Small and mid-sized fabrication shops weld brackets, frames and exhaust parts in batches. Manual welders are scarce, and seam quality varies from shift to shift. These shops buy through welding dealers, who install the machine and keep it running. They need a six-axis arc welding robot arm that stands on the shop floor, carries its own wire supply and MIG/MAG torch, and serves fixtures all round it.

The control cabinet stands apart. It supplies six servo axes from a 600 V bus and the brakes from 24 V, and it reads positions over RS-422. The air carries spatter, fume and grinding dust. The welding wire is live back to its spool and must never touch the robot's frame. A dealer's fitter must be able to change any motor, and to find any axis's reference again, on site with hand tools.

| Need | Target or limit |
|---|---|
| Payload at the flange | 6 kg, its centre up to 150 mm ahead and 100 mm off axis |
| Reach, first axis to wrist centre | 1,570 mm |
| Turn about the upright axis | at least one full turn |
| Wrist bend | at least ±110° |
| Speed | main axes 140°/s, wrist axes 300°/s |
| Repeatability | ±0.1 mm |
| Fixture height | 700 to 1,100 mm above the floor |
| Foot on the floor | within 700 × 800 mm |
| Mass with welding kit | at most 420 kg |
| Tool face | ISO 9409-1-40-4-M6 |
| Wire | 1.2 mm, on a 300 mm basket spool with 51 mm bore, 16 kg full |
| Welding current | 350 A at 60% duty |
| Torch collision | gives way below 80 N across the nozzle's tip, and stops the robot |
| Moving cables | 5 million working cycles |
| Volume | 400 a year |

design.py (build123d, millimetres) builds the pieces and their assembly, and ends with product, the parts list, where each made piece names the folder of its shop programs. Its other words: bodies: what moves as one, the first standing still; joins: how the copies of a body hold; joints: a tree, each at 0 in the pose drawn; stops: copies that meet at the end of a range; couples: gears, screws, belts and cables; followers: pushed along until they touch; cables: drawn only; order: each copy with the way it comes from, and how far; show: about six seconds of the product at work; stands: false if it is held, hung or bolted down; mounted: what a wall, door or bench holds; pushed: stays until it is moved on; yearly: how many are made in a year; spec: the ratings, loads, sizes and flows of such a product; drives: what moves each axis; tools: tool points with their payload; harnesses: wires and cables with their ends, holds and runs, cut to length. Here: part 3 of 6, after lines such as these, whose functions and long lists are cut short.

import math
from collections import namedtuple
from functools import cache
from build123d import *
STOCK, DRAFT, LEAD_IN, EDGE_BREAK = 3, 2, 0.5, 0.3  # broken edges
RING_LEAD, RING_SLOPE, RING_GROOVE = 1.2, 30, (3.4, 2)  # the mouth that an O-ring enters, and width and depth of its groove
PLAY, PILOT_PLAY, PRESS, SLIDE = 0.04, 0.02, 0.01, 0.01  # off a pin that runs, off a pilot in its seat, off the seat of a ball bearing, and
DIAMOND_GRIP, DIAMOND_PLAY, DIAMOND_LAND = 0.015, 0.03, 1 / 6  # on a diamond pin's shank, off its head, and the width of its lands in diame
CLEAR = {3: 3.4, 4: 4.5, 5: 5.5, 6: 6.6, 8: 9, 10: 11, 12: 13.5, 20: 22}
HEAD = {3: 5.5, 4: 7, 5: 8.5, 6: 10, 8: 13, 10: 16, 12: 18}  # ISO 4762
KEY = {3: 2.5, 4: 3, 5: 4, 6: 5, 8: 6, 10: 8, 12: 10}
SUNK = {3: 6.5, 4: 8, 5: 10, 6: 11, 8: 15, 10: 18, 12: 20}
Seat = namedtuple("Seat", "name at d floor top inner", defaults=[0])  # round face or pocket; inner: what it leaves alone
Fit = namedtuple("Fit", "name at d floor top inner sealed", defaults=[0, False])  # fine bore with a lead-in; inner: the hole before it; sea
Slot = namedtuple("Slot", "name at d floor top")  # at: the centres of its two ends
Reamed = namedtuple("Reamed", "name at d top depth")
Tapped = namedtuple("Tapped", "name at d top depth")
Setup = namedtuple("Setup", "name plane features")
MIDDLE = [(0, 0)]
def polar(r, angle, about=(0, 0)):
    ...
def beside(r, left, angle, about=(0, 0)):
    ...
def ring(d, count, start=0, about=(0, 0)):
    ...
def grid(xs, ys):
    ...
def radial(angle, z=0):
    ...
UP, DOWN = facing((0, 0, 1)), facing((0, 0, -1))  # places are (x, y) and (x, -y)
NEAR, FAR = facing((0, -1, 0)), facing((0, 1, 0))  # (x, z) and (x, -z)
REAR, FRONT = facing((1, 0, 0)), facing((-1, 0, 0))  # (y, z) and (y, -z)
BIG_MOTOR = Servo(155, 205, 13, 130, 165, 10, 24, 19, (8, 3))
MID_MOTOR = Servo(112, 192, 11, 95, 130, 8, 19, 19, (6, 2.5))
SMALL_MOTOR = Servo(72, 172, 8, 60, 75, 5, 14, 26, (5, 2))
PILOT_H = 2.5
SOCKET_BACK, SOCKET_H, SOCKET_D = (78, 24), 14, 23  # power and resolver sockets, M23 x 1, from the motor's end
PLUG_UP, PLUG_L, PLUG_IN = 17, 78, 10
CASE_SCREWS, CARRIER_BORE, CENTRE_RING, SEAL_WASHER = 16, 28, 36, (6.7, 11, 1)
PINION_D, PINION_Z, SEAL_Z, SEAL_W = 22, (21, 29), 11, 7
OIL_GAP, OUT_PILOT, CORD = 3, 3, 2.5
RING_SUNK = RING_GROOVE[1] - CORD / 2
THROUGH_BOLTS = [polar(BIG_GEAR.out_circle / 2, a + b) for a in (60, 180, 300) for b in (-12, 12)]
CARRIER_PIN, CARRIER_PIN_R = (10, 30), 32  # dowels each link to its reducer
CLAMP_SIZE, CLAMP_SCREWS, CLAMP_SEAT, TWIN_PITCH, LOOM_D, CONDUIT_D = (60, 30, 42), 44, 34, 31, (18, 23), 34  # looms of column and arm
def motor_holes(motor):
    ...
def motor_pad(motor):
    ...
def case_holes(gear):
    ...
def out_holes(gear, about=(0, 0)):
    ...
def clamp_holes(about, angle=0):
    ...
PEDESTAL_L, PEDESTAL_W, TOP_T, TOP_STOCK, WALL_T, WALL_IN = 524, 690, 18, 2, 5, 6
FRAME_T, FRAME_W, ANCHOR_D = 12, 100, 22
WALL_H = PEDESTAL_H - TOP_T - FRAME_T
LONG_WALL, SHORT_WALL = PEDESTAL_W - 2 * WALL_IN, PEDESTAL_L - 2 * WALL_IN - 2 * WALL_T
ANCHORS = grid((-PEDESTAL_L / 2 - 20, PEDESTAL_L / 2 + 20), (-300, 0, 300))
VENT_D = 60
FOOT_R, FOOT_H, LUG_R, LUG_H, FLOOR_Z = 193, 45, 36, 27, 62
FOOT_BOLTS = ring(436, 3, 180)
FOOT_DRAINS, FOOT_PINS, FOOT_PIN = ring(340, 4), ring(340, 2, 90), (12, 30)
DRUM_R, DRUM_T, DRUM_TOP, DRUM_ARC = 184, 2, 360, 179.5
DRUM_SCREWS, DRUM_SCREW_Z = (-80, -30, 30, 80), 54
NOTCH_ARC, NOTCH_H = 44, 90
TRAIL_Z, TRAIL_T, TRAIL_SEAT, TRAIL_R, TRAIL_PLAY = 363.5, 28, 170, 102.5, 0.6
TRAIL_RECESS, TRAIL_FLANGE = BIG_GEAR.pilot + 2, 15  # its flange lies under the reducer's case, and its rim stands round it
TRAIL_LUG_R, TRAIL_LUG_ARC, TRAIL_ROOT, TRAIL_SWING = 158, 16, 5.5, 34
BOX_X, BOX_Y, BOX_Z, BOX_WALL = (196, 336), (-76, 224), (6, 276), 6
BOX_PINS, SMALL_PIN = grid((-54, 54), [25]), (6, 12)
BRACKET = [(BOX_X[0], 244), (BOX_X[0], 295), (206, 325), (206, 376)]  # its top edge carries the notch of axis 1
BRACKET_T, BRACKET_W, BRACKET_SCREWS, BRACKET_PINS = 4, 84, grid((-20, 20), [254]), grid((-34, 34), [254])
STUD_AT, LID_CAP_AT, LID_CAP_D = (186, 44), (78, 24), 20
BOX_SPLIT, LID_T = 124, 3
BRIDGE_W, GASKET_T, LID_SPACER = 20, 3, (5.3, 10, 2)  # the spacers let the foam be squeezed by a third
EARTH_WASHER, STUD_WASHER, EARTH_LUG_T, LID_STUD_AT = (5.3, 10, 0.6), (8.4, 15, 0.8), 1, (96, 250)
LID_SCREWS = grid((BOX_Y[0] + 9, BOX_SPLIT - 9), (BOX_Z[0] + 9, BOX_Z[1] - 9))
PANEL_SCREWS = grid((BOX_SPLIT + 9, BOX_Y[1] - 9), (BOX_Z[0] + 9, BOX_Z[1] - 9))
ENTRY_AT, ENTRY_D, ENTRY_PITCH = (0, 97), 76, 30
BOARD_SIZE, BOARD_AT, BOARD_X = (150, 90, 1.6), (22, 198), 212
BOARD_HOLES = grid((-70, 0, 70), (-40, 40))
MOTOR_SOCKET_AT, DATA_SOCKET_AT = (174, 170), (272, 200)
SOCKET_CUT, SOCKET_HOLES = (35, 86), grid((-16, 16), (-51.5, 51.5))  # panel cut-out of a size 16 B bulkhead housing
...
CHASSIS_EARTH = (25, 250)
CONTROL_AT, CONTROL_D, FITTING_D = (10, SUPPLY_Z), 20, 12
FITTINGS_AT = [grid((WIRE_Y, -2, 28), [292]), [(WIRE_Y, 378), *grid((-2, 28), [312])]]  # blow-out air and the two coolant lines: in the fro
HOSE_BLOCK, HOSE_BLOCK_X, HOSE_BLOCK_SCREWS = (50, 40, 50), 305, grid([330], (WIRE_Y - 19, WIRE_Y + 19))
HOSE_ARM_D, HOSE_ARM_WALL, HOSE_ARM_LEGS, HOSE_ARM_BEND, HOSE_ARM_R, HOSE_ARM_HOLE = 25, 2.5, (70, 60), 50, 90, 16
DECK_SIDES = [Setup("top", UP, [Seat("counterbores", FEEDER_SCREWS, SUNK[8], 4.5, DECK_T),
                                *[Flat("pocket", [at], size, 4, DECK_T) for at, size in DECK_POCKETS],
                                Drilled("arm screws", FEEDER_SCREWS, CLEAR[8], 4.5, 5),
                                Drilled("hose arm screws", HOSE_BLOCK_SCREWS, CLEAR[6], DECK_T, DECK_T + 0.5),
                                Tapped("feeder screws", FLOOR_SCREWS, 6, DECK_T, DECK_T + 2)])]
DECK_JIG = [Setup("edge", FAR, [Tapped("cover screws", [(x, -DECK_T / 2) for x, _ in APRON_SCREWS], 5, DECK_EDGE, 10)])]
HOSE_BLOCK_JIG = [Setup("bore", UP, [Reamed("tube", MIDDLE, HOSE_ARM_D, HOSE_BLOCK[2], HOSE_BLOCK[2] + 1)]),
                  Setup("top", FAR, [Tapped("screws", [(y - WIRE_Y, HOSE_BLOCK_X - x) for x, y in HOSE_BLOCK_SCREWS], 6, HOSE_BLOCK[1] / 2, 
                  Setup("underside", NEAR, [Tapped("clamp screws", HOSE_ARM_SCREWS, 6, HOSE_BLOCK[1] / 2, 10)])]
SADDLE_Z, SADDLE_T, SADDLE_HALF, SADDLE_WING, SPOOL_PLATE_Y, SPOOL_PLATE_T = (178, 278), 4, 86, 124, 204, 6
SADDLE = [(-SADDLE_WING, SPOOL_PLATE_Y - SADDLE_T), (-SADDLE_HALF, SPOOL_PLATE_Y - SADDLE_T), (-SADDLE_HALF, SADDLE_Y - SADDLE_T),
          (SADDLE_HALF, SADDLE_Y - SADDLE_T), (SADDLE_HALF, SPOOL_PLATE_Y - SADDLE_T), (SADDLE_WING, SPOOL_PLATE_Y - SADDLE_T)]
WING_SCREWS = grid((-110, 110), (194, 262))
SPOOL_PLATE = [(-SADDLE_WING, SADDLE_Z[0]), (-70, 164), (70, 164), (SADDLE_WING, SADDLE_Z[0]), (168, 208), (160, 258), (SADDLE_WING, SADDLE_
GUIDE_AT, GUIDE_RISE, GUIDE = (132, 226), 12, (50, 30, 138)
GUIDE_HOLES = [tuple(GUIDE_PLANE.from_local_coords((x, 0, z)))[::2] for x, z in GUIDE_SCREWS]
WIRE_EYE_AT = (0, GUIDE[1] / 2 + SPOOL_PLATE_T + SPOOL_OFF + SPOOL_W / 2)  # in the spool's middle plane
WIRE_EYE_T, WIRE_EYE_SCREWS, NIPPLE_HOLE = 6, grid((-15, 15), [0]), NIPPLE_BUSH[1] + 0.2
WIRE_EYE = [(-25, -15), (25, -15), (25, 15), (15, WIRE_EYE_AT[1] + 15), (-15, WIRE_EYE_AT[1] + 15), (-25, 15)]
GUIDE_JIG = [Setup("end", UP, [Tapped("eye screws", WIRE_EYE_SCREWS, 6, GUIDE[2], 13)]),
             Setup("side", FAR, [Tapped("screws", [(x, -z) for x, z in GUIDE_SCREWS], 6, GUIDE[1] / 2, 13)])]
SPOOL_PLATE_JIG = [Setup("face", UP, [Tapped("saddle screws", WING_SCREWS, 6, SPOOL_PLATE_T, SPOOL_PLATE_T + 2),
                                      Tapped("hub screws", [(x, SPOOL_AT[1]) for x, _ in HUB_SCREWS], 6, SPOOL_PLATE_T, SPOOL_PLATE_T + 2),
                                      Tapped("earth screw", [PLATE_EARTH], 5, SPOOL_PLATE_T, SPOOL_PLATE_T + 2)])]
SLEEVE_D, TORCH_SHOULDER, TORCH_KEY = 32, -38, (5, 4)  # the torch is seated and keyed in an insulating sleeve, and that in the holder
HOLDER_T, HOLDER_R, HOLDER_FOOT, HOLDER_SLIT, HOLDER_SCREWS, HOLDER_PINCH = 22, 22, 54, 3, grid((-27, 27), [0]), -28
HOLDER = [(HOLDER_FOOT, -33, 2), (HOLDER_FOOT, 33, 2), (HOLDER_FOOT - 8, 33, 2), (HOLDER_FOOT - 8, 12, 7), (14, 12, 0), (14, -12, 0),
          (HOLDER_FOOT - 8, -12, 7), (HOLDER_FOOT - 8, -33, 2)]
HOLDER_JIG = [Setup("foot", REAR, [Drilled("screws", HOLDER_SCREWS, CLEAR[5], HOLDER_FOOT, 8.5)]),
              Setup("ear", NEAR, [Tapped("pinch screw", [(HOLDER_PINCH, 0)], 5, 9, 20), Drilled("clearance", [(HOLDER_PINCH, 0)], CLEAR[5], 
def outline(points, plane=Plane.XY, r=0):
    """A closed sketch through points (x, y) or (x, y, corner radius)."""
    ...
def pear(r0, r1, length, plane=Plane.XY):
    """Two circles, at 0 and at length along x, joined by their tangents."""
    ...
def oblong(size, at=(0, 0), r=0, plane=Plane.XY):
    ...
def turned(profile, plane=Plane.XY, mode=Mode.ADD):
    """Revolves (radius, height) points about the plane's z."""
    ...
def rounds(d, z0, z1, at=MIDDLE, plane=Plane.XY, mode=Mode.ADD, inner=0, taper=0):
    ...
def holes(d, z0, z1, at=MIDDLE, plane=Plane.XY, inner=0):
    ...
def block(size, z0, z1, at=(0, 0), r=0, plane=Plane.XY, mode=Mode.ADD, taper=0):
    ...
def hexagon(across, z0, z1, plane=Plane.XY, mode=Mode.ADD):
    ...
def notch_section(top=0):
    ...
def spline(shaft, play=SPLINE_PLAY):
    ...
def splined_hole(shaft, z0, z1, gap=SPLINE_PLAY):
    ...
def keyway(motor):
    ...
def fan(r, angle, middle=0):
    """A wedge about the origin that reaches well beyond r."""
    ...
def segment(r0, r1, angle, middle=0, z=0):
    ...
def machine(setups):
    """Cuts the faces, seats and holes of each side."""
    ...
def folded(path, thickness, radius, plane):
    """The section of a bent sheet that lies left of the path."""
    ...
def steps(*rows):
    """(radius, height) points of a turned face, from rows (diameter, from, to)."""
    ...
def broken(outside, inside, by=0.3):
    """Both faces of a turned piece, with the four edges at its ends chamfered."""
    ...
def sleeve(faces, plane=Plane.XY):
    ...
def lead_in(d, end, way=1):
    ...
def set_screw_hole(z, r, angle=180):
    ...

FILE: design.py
@cache
def swivel_housing_pattern():
    with BuildPart() as swivel:
        near, far = CARTRIDGE_Z[1] + STOCK, -SWIVEL_FACE - 1.5 - STOCK
        rounds(2 * SWIVEL_R, far - 1, near + 1, plane=NEAR)
        turned([(0, 5), (27, 5), (FLAT_UNIT_D[0] / 2, 36, 20), (FLAT_UNIT_D[0] / 2, NOSE_X + 2 * STOCK), (0, NOSE_X + 2 * STOCK)], FRONT)
        extrude(oblong((10, 14), (A5_GAUGE_X, 3 - near)), 7, both=True, taper=DRAFT)  # the pad of the reference notch
        plan = [(-NOSE_X - STOCK, -near), (40, -near), (40, -far), (-SWIVEL_R - 1, -far), (-40, 45), (-NOSE_X - STOCK, 45)]
        extrude(outline(plan), 40, both=True, taper=1.5, mode=Mode.INTERSECT)
    return swivel.part


@cache
def swivel_housing_core():
    with BuildPart() as core:
        rounds(30, STOCK + SWIVEL_WALL - SWIVEL_FACE, CARTRIDGE_Z[1] + 15, plane=NEAR)
        turned([(0, 0), (14, 0), (14, CARTRIDGE_Z[1] + STOCK), (23, CARTRIDGE_Z[1] + STOCK), (23, NOSE_X + 15), (0, NOSE_X + 15)], FRONT)
    return core.part


def make_swivel_housing():
    with BuildPart() as swivel:
        add(swivel_housing_pattern())
        add(swivel_housing_core(), mode=Mode.SUBTRACT)
        machine(SWIVEL_SIDES + SWIVEL_JIG)
    return swivel.part


def cover_pattern(cross):
    with BuildPart() as room:
        extrude(pear(*COVER_ROOM_R, cross, Plane.XY.offset(-COVER_STOCK)), COVER_H + COVER_STOCK - COVER_WALL, taper=8)
        fillet(room.faces().sort_by(Axis.Z)[-1].edges(), 4)
        rounds(17, -COVER_STOCK, COVER_H, cover_holes(cross, 2.5) + GAUGE_SCALLOP[cross], mode=Mode.SUBTRACT, taper=-3)
    with BuildPart() as cover:
        extrude(pear(CHEEK_R + 0.5, CHEEK_END_R + 0.5, cross, Plane.XY.offset(-COVER_STOCK)), COVER_H + COVER_STOCK, taper=8)
        fillet(cover.faces().sort_by(Axis.Z)[-1].edges(), 9)
        add(room.part, mode=Mode.SUBTRACT)
    return cover.part


def fork_cover(cross):
    with BuildPart() as cover:
        add(cover_pattern(cross))
        machine(cover_sides(cross))
    return cover.part


def make_long_cover():
    return fork_cover(A5_CROSS)


def make_short_cover():
    return fork_cover(A6_CROSS)


# ================================================================ pedestal and sheet metal
def plate(points, thickness, r, *drilled):
    """A flat cut piece; drilled: (diameter, places)."""
    extrude(outline(points, r=r), thickness)
    for d, at in drilled:
        holes(d, 0, thickness, at)


def break_edges(faces):
    """The cut edges round these faces of a plate or sheet that is too large to tumble."""
    edges = [edge for face in faces for edge in face.edges()]
    chamfer([edge for edge in edges if edges.count(edge) == 1], EDGE_BREAK)


def corners(x0, y0, x1, y1):
    return [(x0, y0), (x1, y0), (x1, y1), (x0, y1)]


def centred(length, width, at=(0, 0)):
    return corners(at[0] - length / 2, at[1] - width / 2, at[0] + length / 2, at[1] + width / 2)

PEDESTAL_JIG = [Setup("top", UP, [Tapped("foot bolts", FOOT_BOLTS, 20, TOP_T, TOP_T + 5), Reamed("locating pins", FOOT_PINS, FOOT_PIN[0], TOP_T, TOP_T + 1)])]
FRAME = (centred(PEDESTAL_L + FRAME_W, PEDESTAL_W + 20), centred(PEDESTAL_L - FRAME_W, PEDESTAL_W - FRAME_W))
LID = corners(BOX_Y[0], BOX_Z[0], BOX_SPLIT - 0.5, BOX_Z[1])
PANEL = corners(BOX_SPLIT + 0.5, BOX_Z[0], BOX_Y[1], BOX_Z[1])
PANEL_NUTS = [(MOTOR_SOCKET_AT[0] + y, MOTOR_SOCKET_AT[1] + z) for y, z in SOCKET_HOLES]


def make_pedestal_top():
    with BuildPart() as top:
        plate(centred(PEDESTAL_L, PEDESTAL_W), TOP_T, 6, (VENT_D, MIDDLE))
        break_edges(top.faces().filter_by(Plane.XY))
        machine(PEDESTAL_JIG)
    return top.part


def pedestal_wall(length):
    with BuildPart() as wall:
        plate(centred(length, WALL_H), WALL_T, 0)
        chamfer(wall.edges().filter_by(Axis.Y), EDGE_BREAK)
    return wall.part


def make_long_wall():
    return pedestal_wall(LONG_WALL)


def make_short_wall():
    return pedestal_wall(SHORT_WALL)


def make_floor_frame():
    with BuildPart() as frame:
        plate(FRAME[0], FRAME_T, 15, (ANCHOR_D, ANCHORS))
        extrude(outline(FRAME[1], r=30), FRAME_T, mode=Mode.SUBTRACT)
        break_edges(frame.faces().filter_by(Plane.XY))
    return frame.part


def sector(r, angle, z0, z1, mode):
    extrude(outline(fan(r, angle), Plane.XY.offset(z0)), z1 - z0, mode=mode)


def drum_shell(notched):
    with BuildPart() as shell:
        rounds(2 * (DRUM_R + DRUM_T), FOOT_H, DRUM_TOP, inner=2 * DRUM_R, plane=Plane.XY.rotated((0, 0, 180)))
        sector(DRUM_R, DRUM_ARC, FOOT_H, DRUM_TOP, Mode.INTERSECT)
        if notched:
            sector(DRUM_R, NOTCH_ARC, FOOT_H, FOOT_H + NOTCH_H, Mode.SUBTRACT)
        break_edges(shell.faces().filter_by(GeomType.CYLINDER))
        for angle in DRUM_SCREWS:
            holes(CLEAR[6], DRUM_R - 5, DRUM_R + 5, plane=radial(angle, DRUM_SCREW_Z))
    return shell.part


def make_front_drum_shell():
    return drum_shell(False)


def make_rear_drum_shell():
    return drum_shell(True)


def make_box_lid():
    with BuildPart() as lid:
        plate(LID, LID_T, 6, (CLEAR[5], [*LID_SCREWS, LID_STUD_AT]), (LID_CAP_D, [LID_CAP_AT]))
    return lid.part


def make_socket_panel():
    with BuildPart() as panel:
        plate(PANEL, LID_T, 6, (CLEAR[5], PANEL_SCREWS), (CLINCH_HOLE[4], PANEL_NUTS), (CLEAR[8], [STUD_AT]))
        block(SOCKET_CUT, 0, LID_T, MOTOR_SOCKET_AT, 3, mode=Mode.SUBTRACT)
    return panel.part


def stop_ring_outline():
    with BuildSketch() as sketch:
        Circle(TRAIL_R)
        add(segment(TRAIL_R - 5, TRAIL_LUG_R, TRAIL_LUG_ARC, 180))
        fillet([v for v in sketch.vertices() if abs(math.hypot(v.X, v.Y) - TRAIL_R) < 0.01 and v.X < 0], TRAIL_ROOT)
    return sketch.sketch


TRAIL_SIDES = [Setup("top", UP, [Seat("recess", MIDDLE, TRAIL_RECESS, TRAIL_FLANGE, TRAIL_T, TRAIL_RECESS - 40)])]


def make_stop_ring():
    with BuildPart() as stop_ring:
        extrude(stop_ring_outline(), TRAIL_T)
        holes(TRAIL_SEAT + TRAIL_PLAY, 0, TRAIL_T)
        machine(TRAIL_SIDES)
    return stop_ring.part


BRACKET_JIG = [Setup("foot", REAR, [Tapped("screws", BRACKET_SCREWS, 6, BOX_X[0], BRACKET_T + 2), Reamed("pins", BRACKET_PINS, SMALL_PIN[0], BOX_X[0], BRACKET_T + 1)])]


def make_notch_bracket():
    with BuildPart() as bracket:
        extrude(folded(BRACKET, BRACKET_T, BRACKET_T, NEAR), BRACKET_W / 2, both=True)
        extrude(outline(notch_section(BRACKET[-1][1]), REAR), BOX_X[1], mode=Mode.SUBTRACT)
        machine(BRACKET_JIG)
    return bracket.part


def make_nut_plate():
    with BuildPart() as nut_plate:
        plate(centred(*NUT_PLATE[:2]), NUT_PLATE[2], 4, (NUT_PLATE_BORE, MIDDLE))
        machine(NUT_PLATE_JIG)
    return nut_plate.part


INSULATOR = centred(DRIVE_FOOT[0] + 12, DRIVE_FOOT[1] + 12, DRIVE_AT)


def make_drive_insulator():
    with BuildPart() as insulator:
        plate(INSULATOR, INSULATOR_T, 8, (DRIVE_BUSH[1] + 0.2, DRIVE_SCREWS))
    return insulator.part


def head_cap(k):
    with BuildPart() as cap:
        rounds(CAP_D[k], 0, CAP_T)
        holes(CLEAR[5], 0, CAP_T, CAP_HOLES[k])
    return cap.part


def make_shoulder_cap():
    return head_cap(0)


def make_elbow_cap():
    return head_cap(1)


def make_feeder_deck():
    with BuildPart() as deck:
        plate(FEEDER_DECK, DECK_T, 6)
        break_edges(deck.faces().filter_by(Plane.XY))
        machine(DECK_SIDES + DECK_JIG)
    return deck.part


def make_feeder_chassis():
    with BuildPart() as chassis:
        extrude(folded(CHASSIS, CHASSIS_T, CHASSIS_T, NEAR.offset(-FEEDER_MID)), CHASSIS_W / 2, both=True)
        break_edges(chassis.faces().filter_by(Plane.XZ))
        holes(CLEAR[6], FEEDER_Z, FLOOR_TOP, FLOOR_SCREWS)
        holes(CLINCH_HOLE[5], LIP_Z - CHASSIS_T, LIP_Z, COVER_SCREWS)
        holes(BULKHEAD_D + 0.5, FEEDER_X[0], 0, [(WIRE_Y, WIRE_Z)], REAR)
        holes(BULKHEAD_D + 0.5, 0, FEEDER_X[1], [(WIRE_Y, SUPPLY_Z)], REAR)
        holes(NIPPLE_HOLE, 0, FEEDER_X[1], [(WIRE_Y, WIRE_Z)], REAR)
        holes(CLINCH_HOLE[5], FEEDER_X[0], 0, [CHASSIS_EARTH], REAR)
        holes(CONTROL_D + 0.5, 0, FEEDER_X[1], [CONTROL_AT], REAR)
        for x, places in zip(FEEDER_X, FITTINGS_AT):
            holes(FITTING_D + 0.5, 0, x, places, REAR)
    return chassis.part


COVER_SIDE = [(FEEDER_X[1], FEEDER_NOSE[-1][1]), (FEEDER_X[1], FEEDER_TOP), (FEEDER_NOSE[0][0], FEEDER_TOP), *FEEDER_NOSE]
COVER_FOLD = [(FEEDER_Y[0] + COVER_W, FEEDER_TOP), (FEEDER_Y[0], FEEDER_TOP), (FEEDER_Y[0], FEEDER_NOSE[-1][1])]


def cover_half(side):
    with BuildPart() as half:
        extrude(folded([*COVER_FOLD[:2], (FEEDER_Y[0], 0)], COVER_T, COVER_T, REAR), 400, both=True)
        extrude(outline(side, NEAR), 200, both=True, mode=Mode.INTERSECT)
        break_edges([*half.faces().sort_by(SortBy.AREA)[-4:], *half.faces().filter_by(GeomType.CYLINDER)])
        holes(CLINCH_HOLE[5], LIP_Z, FEEDER_TOP, HINGE_SCREWS[-1])
    return half.part


def make_feeder_door():
    with BuildPart() as door:
        add(cover_half(COVER_SIDE))
        block((LATCH_CUT, LATCH_CUT), 0, 200, LATCH_AT, 2, NEAR, Mode.SUBTRACT)
    return door.part


def make_feeder_cover():
    with BuildPart() as cover:
        mirror(cover_half(COVER_SIDE + APRON), NEAR.offset(-FEEDER_MID))
        holes(CLEAR[6], LIP_Z, FEEDER_TOP, COVER_SCREWS)
        holes(CLEAR[6], -FEEDER_Y[1], 0, APRON_SCREWS, NEAR)
    return cover.part


def make_latch_keeper():
    with BuildPart() as keeper:
        extrude(folded(KEEPER, CHASSIS_T, CHASSIS_T, REAR.offset(LATCH_AT[0])), KEEPER_L / 2, both=True)
        holes(CLEAR[6], FLOOR_TOP, FLOOR_TOP + CHASSIS_T, KEEPER_SCREWS)
    return keeper.part


def make_wire_eye():
    with BuildPart() as eye:
        plate(WIRE_EYE, WIRE_EYE_T, 5, (CLEAR[6], WIRE_EYE_SCREWS), (NIPPLE_HOLE, [WIRE_EYE_AT]))
    return eye.part


def belt_rim(rim):
    with BuildPart() as disc:
        rounds(rim.d, 0, RIM_T, inner=rim.bore)
        if rim.screws:
            holes(CLEAR[3], 0, RIM_T, rim.screws)
    return disc.part


def make_small_rim():
    return belt_rim(SMALL_RIM)


def make_big_rim():
    return belt_rim(BIG_RIM)


def gasket_outline():
    low, high = BOX_Z[0] + BOX_WALL, BOX_Z[1] - BOX_WALL
    with BuildSketch() as sketch:
        add(oblong(BOX_SIZE, BOX_MIDDLE, 9))
        for y0, y1 in ((BOX_Y[0] + BOX_WALL, BOX_SPLIT - BRIDGE_W / 2), (BOX_SPLIT + BRIDGE_W / 2, BOX_Y[1] - BOX_WALL)):
            add(outline(corners(y0, low, y1, high)), mode=Mode.SUBTRACT)
        with Locations(*LID_SCREWS, *PANEL_SCREWS):
            Circle(8.8)
            Circle(LID_SPACER[1] / 2 + 0.2, mode=Mode.SUBTRACT)
    return sketch.sketch


def make_box_gasket():
    with BuildPart() as gasket:
        extrude(gasket_outline(), GASKET_T)
    return gasket.part


def make_link_saddle():
    with BuildPart() as saddle:
        extrude(folded(SADDLE, SADDLE_T, SADDLE_T, Plane.XY.offset(SADDLE_Z[0])), SADDLE_Z[1] - SADDLE_Z[0])
        holes(CLEAR[8], -SADDLE_Y - 1, 0, SADDLE_SCREWS, NEAR)
        holes(CLEAR[6], -SPOOL_PLATE_Y, 0, WING_SCREWS, NEAR)
    return saddle.part


def make_spool_plate():
    with BuildPart() as carrier:
        plate(SPOOL_PLATE, SPOOL_PLATE_T, 5, (CLEAR[6], GUIDE_HOLES))
        machine(SPOOL_PLATE_JIG)
    return carrier.part


# ================================================================ sawn, milled and bent pieces
def bar(size, setups):
    with BuildPart() as piece:
        block(size[:2], 0, size[2])
        machine(setups)
    return piece.part


def make_wire_guide():
    return bar(GUIDE, GUIDE_JIG)


def make_hose_block():
    return bar(HOSE_BLOCK, HOSE_BLOCK_JIG)


def make_stop_block():
    slope = math.tan(math.radians(STOP_MITRE))
    with BuildPart() as stop_block:
        extrude(outline([(i * STOP_BLOCK[0] / 2, j * (STOP_HALF + i * slope * STOP_BLOCK[0] / 2)) for i, j in corners(-1, -1, 1, 1)]), STOP_BLOCK[1])
        machine(STOP_SIDES)
    return stop_block.part


HOSE_ARM_KNEE = polar(HOSE_ARM_R, 90 - HOSE_ARM_BEND, (HOSE_ARM_LEGS[0], -HOSE_ARM_R))
HOSE_ARM_SEAT = Plane((*polar(HOSE_ARM_LEGS[1] - HOSE_ARM_HOLE, -HOSE_ARM_BEND, HOSE_ARM_KNEE), 0), (*polar(1, -HOSE_ARM_BEND), 0), (*polar(1, 90 - HOSE_ARM_BEND), 0))


def make_hose_arm():
    with BuildPart() as tube:
        with BuildLine() as path:
            first = Line((0, 0), (HOSE_ARM_LEGS[0], 0))
            bend = JernArc(first @ 1, first % 1, HOSE_ARM_R, -HOSE_ARM_BEND)
            PolarLine(bend @ 1, HOSE_ARM_LEGS[1], -HOSE_ARM_BEND)
        with BuildSketch(Plane.YZ):
            Circle(HOSE_ARM_D / 2)
            Circle(HOSE_ARM_D / 2 - HOSE_ARM_WALL, mode=Mode.SUBTRACT)
        sweep(path=path.wire())
        holes(CLEAR[8], -HOSE_ARM_D, HOSE_ARM_D, plane=HOSE_ARM_SEAT)
    return tube.part


MOTOR_PLATE = corners(BELT_BOX_Y[0], -BELT_BOX_H / 2, BELT_BOX_Y[1], BELT_BOX_H / 2)


def make_motor_plate():
    with BuildPart() as motor_plate:
        plate(MOTOR_PLATE, PLATE_T, BELT_BOX_R)
        machine(PLATE_SIDES + PLATE_JIG)
    return motor_plate.part


@cache
def holder_outline():
    with BuildSketch() as sketch:
        Circle(HOLDER_R)
        add([outline(HOLDER), oblong((20, 18), (HOLDER_PINCH + 3, 0), 2)])
        fillet([v for v in sketch.vertices() if abs(math.hypot(v.X, v.Y) - HOLDER_R) < 0.01 and v.X > 0], 7)
        fillet([v for v in sketch.vertices() if abs(math.hypot(v.X, v.Y) - HOLDER_R) < 0.01 and v.X < 0], 5.5)
    return sketch.sketch


HOLDER_SIDES = [Setup("top", UP, [Fit("torch bore", MIDDLE, SLEEVE_D, -HOLDER_T / 2 - 1, HOLDER_T / 2)]),
                Setup("underside", DOWN, [Slot("key slot", [(12, 0), (SLEEVE_D / 2 + 4, 0)], TORCH_KEY[0], HOLDER_T / 2 - TORCH_KEY[1] - 0.5, HOLDER_T / 2)])]


def make_torch_holder():
    with BuildPart() as holder:
        extrude(holder_outline(), HOLDER_T / 2, both=True)
        machine(HOLDER_SIDES + HOLDER_JIG)
        block((40, HOLDER_SLIT), -HOLDER_T, HOLDER_T, (-20, 0), mode=Mode.SUBTRACT)
    return holder.part


def pin_jig(shaft):
    return [Setup("side", radial(0, z), [Reamed("cross pin", MIDDLE, GEAR_PIN[0], shaft.d / 2, shaft.d + 1)]) for z in shaft.pins]


def hob_reliefs(shaft):
    """(diameter, from, to) of the groove behind each spline, in which the hob runs out."""
    d, wide = shaft.d - 4.6 * SPLINE_M, 7 if shaft.bore else 5
    return [(d, z1, z1 + wide) if z0 == shaft.start else (d, z0 - wide, z0) for z0, z1 in shaft.splines]


def drive_shaft(shaft):
    with BuildSketch() as gaps:
        Circle(shaft.d)
        add(outline(spline(shaft)), mode=Mode.SUBTRACT)
    with BuildPart() as piece:
        rounds(shaft.d, shaft.start, shaft.end, inner=shaft.bore)
        for d, z0, z1 in hob_reliefs(shaft):
            holes(2 * shaft.d, z0, z1, inner=d)
        for z0, z1 in shaft.splines:
            extrude(Pos(0, 0, z0) * gaps.sketch, z1 - z0, dir=(0, 0, 1), mode=Mode.SUBTRACT)
        if not shaft.bore:
            lead_in(shaft.d, shaft.start)
        for side in pin_jig(shaft):
            machine([side])
    return piece.part


def make_a4_tube():
    return drive_shaft(A4_TUBE)


def make_a5_tube():
    with BuildPart() as tube:
        add(drive_shaft(A5_TUBE))
        turned([(0, A5_TUBE.end), *NEEDLE_BORE, (0, NEEDLE_X)], mode=Mode.SUBTRACT)
    return tube.part


def make_a6_rod():
    return drive_shaft(A6_ROD)


GEAR_SHAFT_JIG = [Setup("end", UP, [Tapped("end screw", MIDDLE, 4, SHAFT_Z[1], 8)])]


def make_gear_shaft():
    with BuildPart() as shaft:
        add(drive_shaft(GEAR_SHAFT))
        for z in CARTRIDGE_SEATS:
            rounds(SHAFT_D + PRESS, z, z + SHAFT_BEARING[2])
        machine(GEAR_SHAFT_JIG)
    return shaft.part


# ================================================================ turned pieces
def faces_of(outside, inside, by=0.3):
    return broken(steps(*outside), steps(*inside), by)


def pulley_r(pulley):
    return (SMALL_PULLEY if pulley.teeth == SMALL_TEETH else BIG_PULLEY) / 2


def teeth_top(pulley):
    return next(z1 for d, z0, z1 in pulley.outside if d == 2 * pulley_r(pulley))


def rim_jig(pulley):
    return [Setup("rim", UP, [Tapped("rim screws", pulley.rim.screws, 3, teeth_top(pulley), 6)])]


def groove_arcs(pulley, inset=0):
    """One HTD groove as three arcs (start, middle, end): a rounded tip, the round bottom and the other tip; inset: for a cutter's centre."""
    r = pulley_r(pulley)
    bottom, tip, apart = r - GROOVE_DEEP + GROOVE_R, r - GROOVE_TIP, GROOVE_R + GROOVE_TIP
    spread = math.degrees(math.acos((bottom ** 2 + tip ** 2 - apart ** 2) / (2 * bottom * tip)))
    centre = polar(tip, spread)
    flank = math.degrees(math.atan2(-centre[1], bottom - centre[0]))
    arc = [polar(GROOVE_TIP + inset, a, centre) for a in (spread, (spread + flank) / 2, flank)]
    other = [(x, -y) for x, y in arc[::-1]]
    return [arc, [arc[2], (bottom - GROOVE_R + inset, 0), other[0]], other]


def toothed_pulley(pulley):
    arcs = groove_arcs(pulley)
    with BuildSketch() as groove:
        with BuildLine():
            for points in arcs:
                ThreePointArc(*points)
            Polyline(arcs[2][2], (pulley_r(pulley) + 2, 0), arcs[0][0])
        make_face()
    with BuildPart() as piece:
        sleeve(faces_of(pulley.outside, pulley.inside))
        with BuildSketch(Plane.XY.offset(pulley.grooves)):
            with PolarLocations(0, pulley.teeth):
                add(Pos(-0.01, 0) * groove.sketch)
        extrude(amount=teeth_top(pulley) - pulley.grooves, mode=Mode.SUBTRACT)
        if pulley.shaft:
            splined_hole(pulley.shaft, pulley.inside[0][1], pulley.inside[-1][2])
        else:
            extrude(outline(keyway(SMALL_MOTOR)), MOTOR_PULLEY_L, mode=Mode.SUBTRACT)
            set_screw_hole(PULLEY_SCREW, pulley_r(pulley))
        if pulley.rim:
            machine(rim_jig(pulley))
    return piece.part


def make_a5_motor_pulley():
    return toothed_pulley(A5_MOTOR_PULLEY)


def make_motor_pulley():
    return toothed_pulley(MOTOR_PULLEY)


def make_wrist_pulley():
    return toothed_pulley(WRIST_PULLEY)


def make_a4_pulley():
    return toothed_pulley(A4_PULLEY)


def make_a5_pulley():
    return toothed_pulley(A5_PULLEY)


def make_coupling():
    with BuildPart() as coupling:
        sleeve(faces_of(COUPLING_OUT, COUPLING_IN))
        splined_hole(A6_ROD, *COUPLING_IN[0][1:])
        machine(COUPLING_SIDES)
        set_screw_hole(COUPLING_SCREW, COUPLING_OUT[0][0] / 2)
    return coupling.part


def turned_ring(outside, inside, setups):
    with BuildPart() as piece:
        sleeve(faces_of(outside, inside, LEAD_IN))
        machine(setups)
    return piece.part


def make_cartridge():
    return turned_ring(CARTRIDGE_OUT, CARTRIDGE_IN, CARTRIDGE_SIDES)


def make_wrist_housing():
    return turned_ring(HOUSING_OUT, HOUSING_IN, HOUSING_SIDES + HOUSING_JIG)

def make_guard_ring():
    return turned_ring(GUARD_OUT, GUARD_IN, GUARD_SIDES)


def solid_face(rows, by=LEAD_IN):
    return faces_of(rows, rows, by)[0]


def turned_solid(rows, by=LEAD_IN, plane=Plane.XY):
    turned([(0, rows[0][1]), *solid_face(rows, by), (0, rows[-1][2])], plane)


def make_tool_flange():
    with BuildPart() as flange:
        turned_solid(FLANGE_OUT)
        machine(FLANGE_SIDES)
    return flange.part


def make_resolver_board():
    with BuildPart() as board:
        plate(centred(*BOARD_SIZE[:2]), BOARD_SIZE[2], 0, (3.2, BOARD_HOLES))
    return board.part


# ================================================================ bought: motors and gears
def motor_rooms(motor):
    """Rotor, brake and resolver as (diameter, from, to)."""
    return [(round(motor.side * d), round(motor.length * a), round(motor.length * b)) for d, a, b in ((0.52, 0.15, 0.6), (0.7, 0.66, 0.8), (0.5, 0.85, 0.94))]


def socket_place(motor, k):
    return Pos(motor.side / 2 + SOCKET_H, 0, motor.length - SOCKET_BACK[k]) * Rot(0, 90, 0)


def sunk_heads(d, places, plane):
    """The heads of a bought unit's own screws, flush with a face."""
    holes(HEAD[d] + 1.5, -2, 0, places, plane, HEAD[d])
    for at in places:
        hexagon(KEY[d], -2, 0, plane.shift_origin(plane.from_local_coords(at)), Mode.SUBTRACT)


def servo_stator(motor):
    scallop, end, cap = 0.3 * motor.side, motor.length - 8 * (motor is not BIG_MOTOR), round(0.44 * motor.side)
    with BuildPart() as stator:
        block((motor.side, motor.side), 0, end)
        holes(2 * motor.side, 0, end, inner=motor_pad(motor) - 4)
        holes(2 * scallop, motor.plate, end, ring(motor.circle - HEAD[motor.screw] - 3 + 2 * scallop, 4, 45))
        for z in (motor.plate + 12, motor.length - 50, *[motor.length - 96] * (motor is SMALL_MOTOR)):  # seams of the end shields and the brake
            extrude(oblong((2 * motor.side,) * 2, plane=Plane.XY.offset(z)) - oblong((motor.side - 2,) * 2, plane=Plane.XY.offset(z)), 1.5, mode=Mode.SUBTRACT)
        if motor is BIG_MOTOR:
            turned([(0, end), (15, end), (15, end + 16, 2), (0, end + 16)])
        elif motor is MID_MOTOR:
            turned([(0, end), (cap + 2, end), (cap + 2, end + 4, 1), (cap - 1, end + 4), (cap - 1, motor.length, 2), (17, motor.length), (17, motor.length + 16, 12), (0, motor.length + 16)])
            holes(2 * cap - 10, motor.length - 1.5, motor.length, inner=2 * cap - 13)  # seam of the resolver's lid
            sunk_heads(4, ring(1.5 * cap, 4, 45), Plane.XY.offset(motor.length))
            sunk_heads(3, [*grid((-51, 51), (-23, 23)), *grid((-23, 23), (-51, 51))], Plane.XY.offset(end))
        else:
            turned([(0, end), (cap - 2, end), (cap - 2, motor.length, 3), (0, motor.length)])
            sunk_heads(3, ring(1.4 * cap, 4, 45), Plane.XY.offset(motor.length))
            for angle in (90, 270):
                sunk_heads(3, [(end - 8, 12), (end - 34, -12)], radial(angle).offset(motor.side / 2))
        rounds(motor.pilot - PILOT_PLAY, -PILOT_H, 0)
        holes(CLEAR[motor.screw], 0, motor.plate, motor_holes(motor))
        for k in (0, 1):
            block((28, 28), -SOCKET_H - 1, -PLUG_IN, r=4, plane=Plane(socket_place(motor, k)))
            rounds(SOCKET_D, -PLUG_IN, 0, plane=Plane(socket_place(motor, k)), inner=18)
        holes(motor.shaft + 0.1, -PILOT_H, motor_rooms(motor)[2][2])
        for d, z0, z1 in motor_rooms(motor):
            holes(d, z0, z1)
    return stator.part


def servo_rotor(motor):
    (d, z0, z1), brake, resolver = motor_rooms(motor)
    with BuildPart() as rotor:
        turned_solid([(motor.shaft, -motor.reach, z0 + 1), (d - 1.5, z0 + 1, z1 - 1), (motor.shaft, z1 - 1, brake[1] + 1), (brake[0] - 10, brake[1] + 1, brake[1] + 5),
                      (motor.shaft, brake[1] + 5, resolver[1] + 1), (motor.shaft + 8, resolver[1] + 1, resolver[2] - 1)])
        block((6, motor.key[0]), 1 - motor.reach, -4, (motor.shaft / 2 + motor.key[1] - 3, 0))
        if motor is not SMALL_MOTOR:
            holes(6, -motor.reach, 14 - motor.reach)
    return rotor.part


def servo_brake(motor):
    d, z0, z1 = motor_rooms(motor)[1]
    with BuildPart() as brake:
        sleeve([steps((d, z0, z1)), steps((d - 8, z0, z0 + 5.3), (motor.shaft + 4, z0 + 5.3, z1))])
    return brake.part


def servo_resolver(motor):
    with BuildPart() as resolver:
        rounds(*motor_rooms(motor)[2], inner=motor.shaft + 8.6)
    return resolver.part


def make_motor_plug():
    with BuildPart() as plug:
        turned_solid([(28, -PLUG_IN, 2), (25, 2, PLUG_UP + 13)], 1)
        barrel = Plane((0, 0, PLUG_UP), (0, 1, 0), (1, 0, 0))
        turned_solid([(21, 0, 24), (27, 24, 42), (23, 42, 66), (17, 66, PLUG_L)], 1, barrel)
        hexagon(21, 66, 73, barrel)
        holes(SOCKET_D, -PLUG_IN, 0)
    return plug.part


def o_ring_places(gear):
    """(bore, depth) of the rings on the case's pilot and in the carrier's face."""
    return [(gear.pilot - 4, gear.start + 7), (gear.hub - 13, gear.length - RING_SUNK)]


def reducer_case(gear, tapped=False):
    z, pilot = -o_ring_places(gear)[0][1], gear.pilot - PILOT_PLAY
    with BuildPart() as case:
        sleeve(faces_of([(gear.pilot, -gear.end, -gear.flange), (gear.d, -gear.flange, -gear.seat), (pilot, -gear.seat, z - 1.7), (gear.pilot - 4, z - 1.7, z + 1.7),
                         (pilot, z + 1.7, -gear.start)], [(gear.hub - PILOT_PLAY + 2 * PLAY, -gear.end, -gear.start)], LEAD_IN))
        holes(gear.screw if tapped else CLEAR[gear.screw], -gear.flange, -gear.seat, case_holes(gear))
    return case.part


def reducer_carrier(gear, through=False):
    """With through bolts it is sealed outside them; with blind threads, round its bore."""
    spur = gear.room / 2 - 3.5 - PINION_D / 2
    bore = o_ring_places(gear)[1][0] if through else CENTRE_RING
    with BuildPart() as carrier:
        sleeve(faces_of([(gear.hub - PILOT_PLAY, -gear.length, -gear.start)], [(CARRIER_BORE, -gear.length, -gear.start)], LEAD_IN))
        cranks = ring(PINION_D + spur + 0.6, 3)
        rounds(16, -gear.start, -PINION_Z[0], cranks)
        rounds(spur, -PINION_Z[1], -PINION_Z[0] - 1, cranks)
        holes(bore + 2 * RING_GROOVE[0], -gear.length, RING_GROOVE[1] - gear.length, inner=bore)
        holes(CARRIER_PIN[0], -gear.length, CARRIER_PIN[1] / 2 + 1 - gear.length, [(CARRIER_PIN_R, 0)])
        if through:
            holes(CLEAR[12], -gear.length, -gear.start, THROUGH_BOLTS)
            holes(SUNK[12], -gear.start - 10, -gear.start, THROUGH_BOLTS)
        else:
            holes(gear.out_screw, -gear.length, 28 - gear.length, out_holes(gear))
    return carrier.part


def input_gear(gear, motor):
    with BuildPart() as pinion:
        sleeve(faces_of([(PINION_D, -PINION_Z[1], -PINION_Z[0]), (gear.sleeve, -PINION_Z[0], -3.5)], [(CLEAR[6], -PINION_Z[1], -motor.reach), (motor.shaft, -motor.reach, -3.5)]))
        lead_in(gear.sleeve, -PINION_Z[0])
        extrude(outline(keyway(motor)), -motor.reach, mode=Mode.SUBTRACT)
    return pinion.part


def make_hollow_unit_case():
    z0, z1 = HOLLOW_UNIT_X
    with BuildPart() as case:
        sleeve(faces_of([(HOLLOW_UNIT_D[0], z0, z1)], [(70, z0, z1 - 7), (34.1, z1 - 7, z1)], LEAD_IN))
        holes(5, z1 - 13, z1, HOLLOW_UNIT_SCREWS)
    return case.part


def make_hollow_unit_output():
    z0, z1 = HOLLOW_UNIT_X
    with BuildPart() as output:
        sleeve(faces_of([(NECK_PILOT[0], NECK_X - NECK_PILOT[1], NECK_X), (HOLLOW_UNIT_D[1], NECK_X, z0 - 0.5), (69.9, z0 - 0.5, z1 - 8)],
                        [(NECK_SEAL[1], NECK_X - NECK_PILOT[1], NECK_SEAL_X), (33, NECK_SEAL_X, z0 + 2), (62, z0 + 2, z1 - 8)]))
        lead_in(HOLLOW_UNIT_D[1], NECK_X)
        holes(5, NECK_X, NECK_X + 13, NECK_SCREWS)
    return output.part


def make_a4_wave_generator():
    z0, z1 = HOLLOW_UNIT_X
    end = A4_TUBE.splines[0][1]
    with BuildPart() as wave:
        sleeve(faces_of([(34, z0 + 3, z0 + 12), (61.4, z0 + 12, z1 - 9), (34, z1 - 9, end)], [(A4_TUBE.bore, z0 + 3, A4_TUBE.start), (spline_bore(A4_TUBE), A4_TUBE.start, end)]))
        splined_hole(A4_TUBE, A4_TUBE.start, end, BOND_GAP)
    return wave.part


def unit_bore(start):
    return [(FLEXSPLINE[0] + 2, start, FLEXSPLINE[2] + 0.5), (FLAT_UNIT_D[1] + 0.1, FLEXSPLINE[2] + 0.5, FLAT_UNIT_Z[1])]


def make_flat_unit_case():
    with BuildPart() as case:
        sleeve(faces_of([(FLAT_UNIT_D[2], -2, 0), (FLAT_UNIT_D[0], 0, FLAT_UNIT_Z[1])], [(44, -2, -0.5), (18.1, -0.5, 8), *unit_bore(8)]))
        holes(CLEAR[3], 0, FLAT_UNIT_Z[1], FLAT_UNIT_SCREWS)
    return case.part


def make_swivel_unit_case():
    seat = INPUT_BEARINGS[0] + SHAFT_BEARING[2]
    with BuildPart() as case:
        sleeve(faces_of([(SWIVEL_UNIT_D[0], 0, FLAT_UNIT_Z[0]), (SWIVEL_UNIT_D[1], *FLAT_UNIT_Z[:2])],
                        [(19, 0, INPUT_BEARINGS[0]), (SHAFT_BEARING[1] - PRESS, INPUT_BEARINGS[0], seat), *unit_bore(seat)]))
        holes(CLEAR[3], 0, FLAT_UNIT_Z[0], SWIVEL_UNIT_SCREWS)
        holes(6, 0, 3, SWIVEL_UNIT_SCREWS)
    return case.part


def unit_output(screws, d, depth, pin):
    cup, start, floor = FLEXSPLINE
    turned_solid([(cup, start, floor), (FLAT_UNIT_D[1], floor, FLAT_UNIT_Z[2])], 0.3)
    holes(cup - 4, start, floor + 0.5)
    holes(d, FLAT_UNIT_Z[2] - depth, FLAT_UNIT_Z[2], screws)
    holes(OUTPUT_PIN[0], FLAT_UNIT_Z[2] - OUTPUT_PIN[1] / 2 - 1, FLAT_UNIT_Z[2], pin)


def make_flat_unit_output():
    with BuildPart() as output:
        unit_output(FLANGE_SCREWS, 3, 8, FLANGE_PIN)
        holes(FLANGE_SPIGOT, FLAT_UNIT_Z[2] - 3, FLAT_UNIT_Z[2])
    return output.part


def make_swivel_unit_output():
    seat = INPUT_BEARINGS[1] + SHAFT_BEARING[2]
    with BuildPart() as output:
        unit_output(SWIVEL_SCREWS, 4, 10, [(x, -y) for x, y in SWIVEL_PIN])
        holes(SHAFT_BEARING[1] - PRESS, FLEXSPLINE[2], seat)
        holes(19, seat, seat + 1)
    return output.part


def make_a5_wave_generator():
    with BuildPart() as wave:
        add(Pos(0, 0, FORK_OUT) * Rot(180, 0, 0) * make_gear_shaft())
        split(bisect_by=Plane.XY.offset(INPUT_BEARINGS[1] + SHAFT_BEARING[2]), keep=Keep.BOTTOM)
        rounds(13, INPUT_BEARINGS[0] + SHAFT_BEARING[2], INPUT_BEARINGS[1])
        rounds(FLEXSPLINE[0] - 4.1, *FLEXSPLINE[1:])
    return wave.part


def make_a6_wave_generator():
    start = CARTRIDGE_Z[2] - NOSE_X
    with BuildPart() as wave:
        sleeve(faces_of([(13, start, start + 2), (18, start + 2, FLEXSPLINE[1]), (FLEXSPLINE[0] - 4.1, *FLEXSPLINE[1:])], [(spline_bore(GEAR_SHAFT), start, FLEXSPLINE[2])]))
        splined_hole(GEAR_SHAFT, start, FLEXSPLINE[2])
        set_screw_hole(NOSE_PORT - NOSE_X, 9, 0)
    return wave.part


@cache
def mitre_teeth():
    """A straight mitre gear's toothed head; the apex of its cones is the origin."""
    r, lean = MODULE * MITRE_TEETH / 2, math.sqrt(0.5)
    cone = r / lean
    base = cone * math.cos(math.radians(20))

    def flank(height, way):
        involute = lambda radius: math.tan(a := math.acos(min(base / radius, 1))) - a
        angle = ((math.pi * MODULE / 2 + BACKLASH) / (2 * cone) + involute(cone + height) - involute(cone)) / lean
        return Vector(*polar(r + height * lean, 180 / MITRE_TEETH + way * math.degrees(angle)), r - height * lean)

    def gap(z):
        sides = [[(p := flank(MODULE * h, way)) * (z / p.Z) for h in (-1.25, -0.8, 0.1, 1.15)] for way in (-1, 1)]
        edges = [e for s in sides for e in (Edge.make_line(s[0], s[1]), Edge.make_three_point_arc(*s[1:]))]
        return Face(Wire([*edges, Edge.make_line(sides[0][0], sides[1][0]), Edge.make_line(sides[0][3], sides[1][3])]))

    tip, toe = (r + MODULE * lean, r - MODULE * lean), 1 - MITRE_FACE / cone
    with BuildPart() as space:
        loft([gap(8), gap(MITRE_BACK + 1)], ruled=True)
    with BuildPart() as head:
        heel = 1.5 * MODULE * lean
        turned([(0, tip[1] * toe), (tip[0] * toe, tip[1] * toe), tip, (r - heel, r + heel), (r - heel, MITRE_BACK), (0, MITRE_BACK)])
        add([Rot(0, 0, 360 * k / MITRE_TEETH) * space.part for k in range(MITRE_TEETH)], mode=Mode.SUBTRACT)
    return head.part


def make_mitre_gear():
    with BuildPart() as gear:
        add(mitre_teeth())
        rounds(18, MITRE_BACK, CARTRIDGE_Z[0] - 1)
        rounds(13, CARTRIDGE_Z[0] - 1, CARTRIDGE_Z[0])
        holes(SHAFT_D, 0, CARTRIDGE_Z[0])
        holes(GEAR_PIN[0], -10, 10, plane=radial(0, MITRE_PIN))
    return gear.part


def make_hollow_mitre_gear():
    shoulder, start, end = (x - A5_CROSS for x in (NECK_X - NECK_PILOT[1] - NECK_BEARING[2], *A5_TUBE.splines[0]))
    with BuildPart() as gear:
        add(mitre_teeth())
        turned_solid([(28, MITRE_BACK, shoulder), (NECK_BEARING[0] + PRESS, shoulder, end)], 1)
        lead_in(NECK_BEARING[0] + PRESS, end, -1)
        holes(GEAR_BEARING[1] - PRESS, 0, GEAR_BEARING_Z + GEAR_BEARING[2])
        holes(13.5, 0, end)
        seat = steps((ROD_SEAL[1] - ROD_SEAL_GRIP, ROD_SEAL_Z, ROD_SEAL_Z + ROD_SEAL[2]), (spline_bore(A5_TUBE), start, end))
        turned([(0, ROD_SEAL_Z), *seat, (0, end)], mode=Mode.SUBTRACT)
        splined_hole(A5_TUBE, start, end)
    return gear.part


def belt(d0, d1, span):
    lean = math.asin((d0 - d1) / 2 / span)
    with BuildPart() as piece:
        extrude(pear(d0 / 2 + BELT_T, d1 / 2 + BELT_T, span), BELT_W)
        extrude(pear(d0 / 2, d1 / 2, span), BELT_W, mode=Mode.SUBTRACT)
        teeth = [polar(s, -math.degrees(lean), polar(d0 / 2 - 0.6, 90 - math.degrees(lean))) for s in range(3 * BELT_PITCH, int(span) - 2 * BELT_PITCH, BELT_PITCH)]
        rounds(BELT_TOOTH, 0, BELT_W, [(x, way * y) for x, y in teeth for way in (-1, 1)])
    return piece.part


def fork_belt(span):
    bend, r = BELT_BEND[span], SMALL_PULLEY / 2

    def loop(out):
        ends = [polar(r + out, 90 - bend), polar(r + out, 90 + bend, (span, 0))]
        dip = [polar(IDLER_D / 2 + BELT_T - out, 270 + a, idler_at(span)) for a in (-bend, 0, bend)]
        with BuildSketch() as sketch:
            with BuildLine():
                ThreePointArc(ends[0], (-r - out, 0), (0, -r - out))
                Line((0, -r - out), (span, -r - out))
                ThreePointArc((span, -r - out), (span + r + out, 0), ends[1])
                Line(ends[1], dip[2])
                ThreePointArc(*dip)
                Line(dip[0], ends[0])
            make_face()
        return sketch.sketch

    with BuildPart() as piece:
        extrude(loop(BELT_T), BELT_W, dir=(0, 0, 1))
        extrude(loop(0), BELT_W, dir=(0, 0, 1), mode=Mode.SUBTRACT)
        bent = [beside(s, r - 0.6, -bend) for s in range(3 * BELT_PITCH, span // 2 - BELT_PITCH, BELT_PITCH)]
        straight = grid(range(3 * BELT_PITCH, span - 2 * BELT_PITCH, BELT_PITCH), [0.6 - r])
        rounds(BELT_TOOTH, 0, BELT_W, [*straight, *bent, *[(span - x, y) for x, y in bent]])
    return piece.part


def make_idler_hub():
    with BuildPart() as hub:
        turned_solid([(18, 0, 2.5), (16, 2.5, 13)], 0.3)
        hexagon(17, 13, 15)
        holes(CLEAR[5], 0, 15, [(IDLER_THROW, 0)])
        holes(SUNK[5], IDLER_SEAT, 15, [(IDLER_THROW, 0)])
    return hub.part


def make_idler_roller():
    with BuildPart() as roller:
        sleeve(faces_of([(IDLER_D, 2.6, 12.9)], [(16 + PLAY, 2.6, 12.9)]))
    return roller.part


# ================================================================ bought: standard parts
def race_d(size):
    return size[0] + 0.32 * (size[1] - size[0])


def plain_ring(bore, d, length):
    with BuildPart() as piece:
        rounds(d, 0, length, inner=bore)
    return piece.part


def inner_ring(size):
    return plain_ring(size[0], race_d(size), size[2])


def outer_ring(size):
    return plain_ring(race_d(size) + 0.6, size[1], size[2])


def lip_seal(bore, d, wide=SEAL_W):
    """Its open side, which faces the oil, is up."""
    wall = 2 if d - bore > 12 else 1.5 if d - bore > 8 else 1
    lip, back = bore / 2 + wall + 0.5, wide // 3
    with BuildPart() as seal:
        turned([(bore / 2 + 1, 0), (d / 2, 0), (d / 2, wide), (d / 2 - wall, wide), (d / 2 - wall, back), (lip, back), (lip, wide - 1), (bore / 2, wide - 1), (bore / 2, 2 * back)])
    return seal.part


def o_ring(bore):
    with BuildPart() as piece:
        Torus((bore + CORD) / 2, CORD / 2)
    return piece.part


def shank(d, length):
    tip = min(0.12 * d, 0.6)
    return [(0, -length), (d / 2 - tip, -length), (d / 2, tip - length), (d / 2, 0)]


@cache
def cap_screw(d, length):
    with BuildPart() as screw:
        turned([*shank(d, length), (HEAD[d] / 2, 0), (HEAD[d] / 2, 0.9 * d), (HEAD[d] / 2 - 0.1 * d, d), (0, d)])
        hexagon(KEY[d], 0.45 * d, d, mode=Mode.SUBTRACT)
    return screw.part


@cache
def button_screw(d, length):
    head, key = {3: (5.7, 2), 4: (7.6, 2.5), 5: (9.5, 3), 8: (14, 5)}[d]
    with BuildPart() as screw:
        turned([*shank(d, length), (head / 2, 0), (head / 2, 0.08 * d), (0.36 * head, 0.55 * d, 0.5 * d), (0, 0.55 * d)])
        hexagon(key, 0.2 * d, d, mode=Mode.SUBTRACT)
    return screw.part


def grub_screw(d, length):
    with BuildPart() as screw:
        turned([*shank(d, length), (0, 0)])
        hexagon(d / 2, -d / 2, 0, mode=Mode.SUBTRACT)
    return screw.part


def make_foot_bolt():
    with BuildPart() as bolt:
        hexagon(30, 0, 12.5)
        turned([(0, 0), (18, 0), (18, 10.4), (14.8, 12.5), (0, 12.5)], mode=Mode.INTERSECT)
        turned([*shank(20, 50), (0, 0)])
    return bolt.part


def dowel(d, length):
    with BuildPart() as pin:
        turned_solid([(d, 0, length)])
    return pin.part


def diamond_pin(d, length, head=None, grip=DIAMOND_GRIP):
    """It sets the angle about a pilot or a round pin that lies along x. The round shank, below z = 0, is pressed in; the head bears on two lands."""
    head, land = head or length / 2, DIAMOND_LAND * d / 2
    edge = math.sqrt(((d - DIAMOND_PLAY) / 2) ** 2 - land ** 2)
    with BuildPart() as pin:
        turned_solid([(d + grip, head - length, 0), (d - DIAMOND_PLAY, 0, head)])
        for side in (1, -1):
            relief = [(side * x, y) for x, y in ((land, d), (land, edge), (0.4 * d, 0), (land, -edge), (land, -d), (d, -d), (d, d))]
            extrude(outline(relief), head, mode=Mode.SUBTRACT)
    return pin.part


def clinch_nut(d):
    with BuildPart() as nut:
        sleeve([steps((CLINCH_HOLE[d], -0.9, 0), (CLINCH_BODY[d], 0, 2)), steps((d, -0.9, 2))])
    return nut.part


def thin_nut(d, across, high=6):
    with BuildPart() as nut:
        hexagon(across, 0, high)
        holes(d, 0, high)
    return nut.part


def make_oil_plug():
    with BuildPart() as plug:
        turned([*shank(8, 8), (6, 0), (6, 3, 0.5), (0, 3)])
        hexagon(4, -1, 3, mode=Mode.SUBTRACT)
    return plug.part


def make_breather():
    with BuildPart() as breather:
        turned([*shank(5, 5), (5, 0), (5, 6, 1.5), (0, 6)])
        hexagon(3, 3, 6, mode=Mode.SUBTRACT)
    return breather.part


def gauge_cartridge(gauge):
    """Under its cap a dial gauge is screwed on, and presses the sprung pin into the notch."""
    tip, stem = -gauge.length, 0.39 * gauge.d
    guide = [(1, tip + 4), (stem, tip + 4), (stem, -gauge.thread)] if gauge.length > gauge.thread + 4 else [(1, -gauge.thread)]
    with BuildPart() as cartridge:
        turned([(0, tip), (0.3, tip), (1, tip + 1), *guide, (gauge.d / 2, -gauge.thread), (gauge.d / 2, 0), (0.4 * gauge.cap, 0), (0.4 * gauge.cap, 0.43 * gauge.high),
                (gauge.cap / 2, 0.43 * gauge.high), (gauge.cap / 2, gauge.high, gauge.d / 4), (0, gauge.high)])
        hexagon(round(0.85 * gauge.cap), 0, 0.36 * gauge.high)
    return cartridge.part


def make_lifting_eye():
    with BuildPart() as eye:  # DIN 580 M12
        turned([*shank(12, 20), (15, 0), (15, 4), (8, 11), (0, 11)])
        with Locations((0, 0, 28)):
            Torus(21, 6, rotation=(0, 90, 0))
    return eye.part


def stud_buffer(stop):
    with BuildPart() as buffer:
        turned([*shank(stop.stud, stop.depth), (stop.d / 2, 0, 1), (stop.d / 2, stop.length, 4), (0, stop.length)])
    return buffer.part


def block_buffer(wide, long, high):
    with BuildPart() as buffer:
        block((wide, long), 0, high, (0, long / 2), 3)
        holes(CLEAR[8], 0, high, [BLOCK_SCREW])
        holes(SUNK[8], 0, high - BLOCK_FLOOR, [BLOCK_SCREW])
    return buffer.part


def make_wrist_pad():
    with BuildPart() as pad:
        block(WRIST_PAD[:2], 0, WRIST_PAD[2], r=3)
    return pad.part


def collar_bush(bore, d, length, collar):
    with BuildPart() as bush:
        sleeve([steps((d, -length, 0), (collar, 0, COLLAR_T)), steps((bore, -length, COLLAR_T))])
    return bush.part


def pipe_clamp(bores, fixings):
    with BuildPart() as clamp:  # DIN 3015
        block(CLAMP_SIZE[:2], 0, CLAMP_SIZE[2], r=4)
        for d, x in bores:
            holes(d, -20, 20, [(x, CLAMP_SIZE[2] / 2)], NEAR)
        holes(CLEAR[6], 0, CLAMP_SIZE[2], fixings)
        holes(SUNK[6], CLAMP_SEAT, CLAMP_SIZE[2], fixings)
    return clamp.part


def make_conduit_clamp():
    return loom_clamp(CONDUIT_D)


def loom_clamp(d):
    return pipe_clamp([(d, 0)], clamp_holes((0, 0)))


def make_twin_clamp():
    return pipe_clamp(zip(LOOM_D, (TWIN_PITCH / 2, -TWIN_PITCH / 2)), MIDDLE)


def make_cable_clip():
    with BuildPart() as clip:  # DIN 3016
        rounds(CLIP_D + 4, -6, 6, [(-CLIP_DROP, -CLIP_D / 2 - 1)], REAR)
        block((12, CLIP_DROP + 6), 0, 1.5, (0, 3 - CLIP_DROP / 2))
        holes(CLIP_D, -6, 6, [(-CLIP_DROP, -CLIP_D / 2 - 1)], REAR)
        holes(CLEAR[4], 0, 1.5)
    return clip.part


def grommet(bore):
    with BuildPart() as bush:
        sleeve(faces_of([(GROMMET_D + 5, -3, 0), (GROMMET_D, 0, GROMMET_L), (GROMMET_D + 1.2, GROMMET_L, GROMMET_L + 3)], [(bore, -3, GROMMET_L + 3)], 1))
    return bush.part


def make_entry_seal():
    wall = BOX_WALL + 2
    with BuildPart() as seal:
        turned_solid([(ENTRY_D + 5, -3, 0), (ENTRY_D + 4, 0, wall), (ENTRY_D + 10, wall, wall + 3)], 1)
        for d, place in zip(LOOM_D, ring(ENTRY_PITCH, 2)):
            holes(d, -3, wall + 3, [place])
    return seal.part


def sealing_cap(d, wall):
    with BuildPart() as plug:
        turned([(0, 3), (d / 2 + 2, 3, 2), (d / 2 + 2, 0), (d / 2 + 0.05, 0), (d / 2 + 0.05, -wall - 1), (d / 2 + 0.5, -wall - 1),
                (d / 2 - 0.5, -wall - 4), (d / 2 - 2, -wall - 4), (d / 2 - 2, 0), (0, 0)])
    return plug.part


def bulkhead_socket(contacts):
    with BuildPart() as socket:
        block((45, 115), 0, 4, r=4)
        block((43, 93), 4, 28, r=5)
        block((34, 84), -6, 0, r=10)
        rounds(5, -26, 26, [(-32, 16), (32, 16)], REAR)  # pins of the locking levers
        for side in (1, -1):
            for x in (-26, 23):
                extrude(outline([(side * y, z) for y, z in ((27, 11), (40, 11), (64, 28), (64, 38), (50, 38), (27, 24))], REAR.offset(x), 2), 3)
            block((50, 5), 29, 37, (0, side * 61))
        block((35, 85), 16, 28, r=3, mode=Mode.SUBTRACT)
        rounds(2, 16, 26, contacts)
        holes(CLEAR[4], 0, 4, SOCKET_HOLES)
    return socket.part


def make_screen_clamp():
    """The socket's shielding frame: each clip grips the bared braid of one motor cable."""
    x, _, z = SCREEN_BAR.origin
    with BuildPart() as frame:
        block((12, 83), -4, 4, plane=SCREEN_BAR)
        for y in (-41.5, 40):
            extrude(outline([(-6, -6), (2, -6), (x + 4, z), (x - 4, z)], NEAR.offset(y)), 1.5)
        for y, d in zip(POWER_ROWS, POWER_D):
            holes(d, -4, 4, [(0, y)], SCREEN_BAR)
    return frame.part


def make_data_hood():
    with BuildPart() as hood:
        extrude(outline([(-46.5, 28), (46.5, 28), (46.5, 72, 10), (30, 86, 10), (-46.5, 86, 4)], REAR), 21.5, both=True)
        block((35, 85), 27, 28, r=3)
        extrude(oblong((35.05, 85.05), r=3, plane=Plane.XY.offset(17)) - oblong((30, 80), r=2, plane=Plane.XY.offset(17)), 10)
        gland = Plane((0, -46.5, 66), (1, 0, 0), (0, -1, 0))
        hexagon(30, 0, 8, gland)
        turned_solid([(28, 8, 30)], 2, gland)
    return hood.part


# ================================================================ bought: welding equipment
def make_latch():
    with BuildPart() as latch:
        block((LATCH_CUT + 6,) * 2, 0, 3, r=3)
        block((LATCH_CUT,) * 2, -14, 0, r=2)
        extrude(outline([(-20.6, -COVER_T), (20.6, -COVER_T), (19.8, -10), (-19.8, -10)], NEAR), 8, both=True)
        extrude(outline([(20, -COVER_T), (17.3, -14), (21, -14)], REAR), LATCH_CUT, both=True, mode=Mode.SUBTRACT)  # it is swung in, pawl first
        block((30.2, 39), -10.1, -5, (0, -2.3), mode=Mode.SUBTRACT)
        block((28.4, 26 + LATCH_TRAVEL), -5, 3, mode=Mode.SUBTRACT)
    return latch.part


def make_latch_slide():
    with BuildPart() as slide:  # its pawl reaches 6 behind the keeper, and is ramped so that the door slams shut
        extrude(outline([(9, -5.1), (-30, -5.1), (-30, -6.1), (-23, -10), (9, -10)], REAR), 15, both=True)
        block((28, 26), -5.1, 2.5, (0, -LATCH_TRAVEL / 2))
        block((24, 15), -7, 2.5, (0, -7.5), 2, mode=Mode.SUBTRACT)
    return slide.part
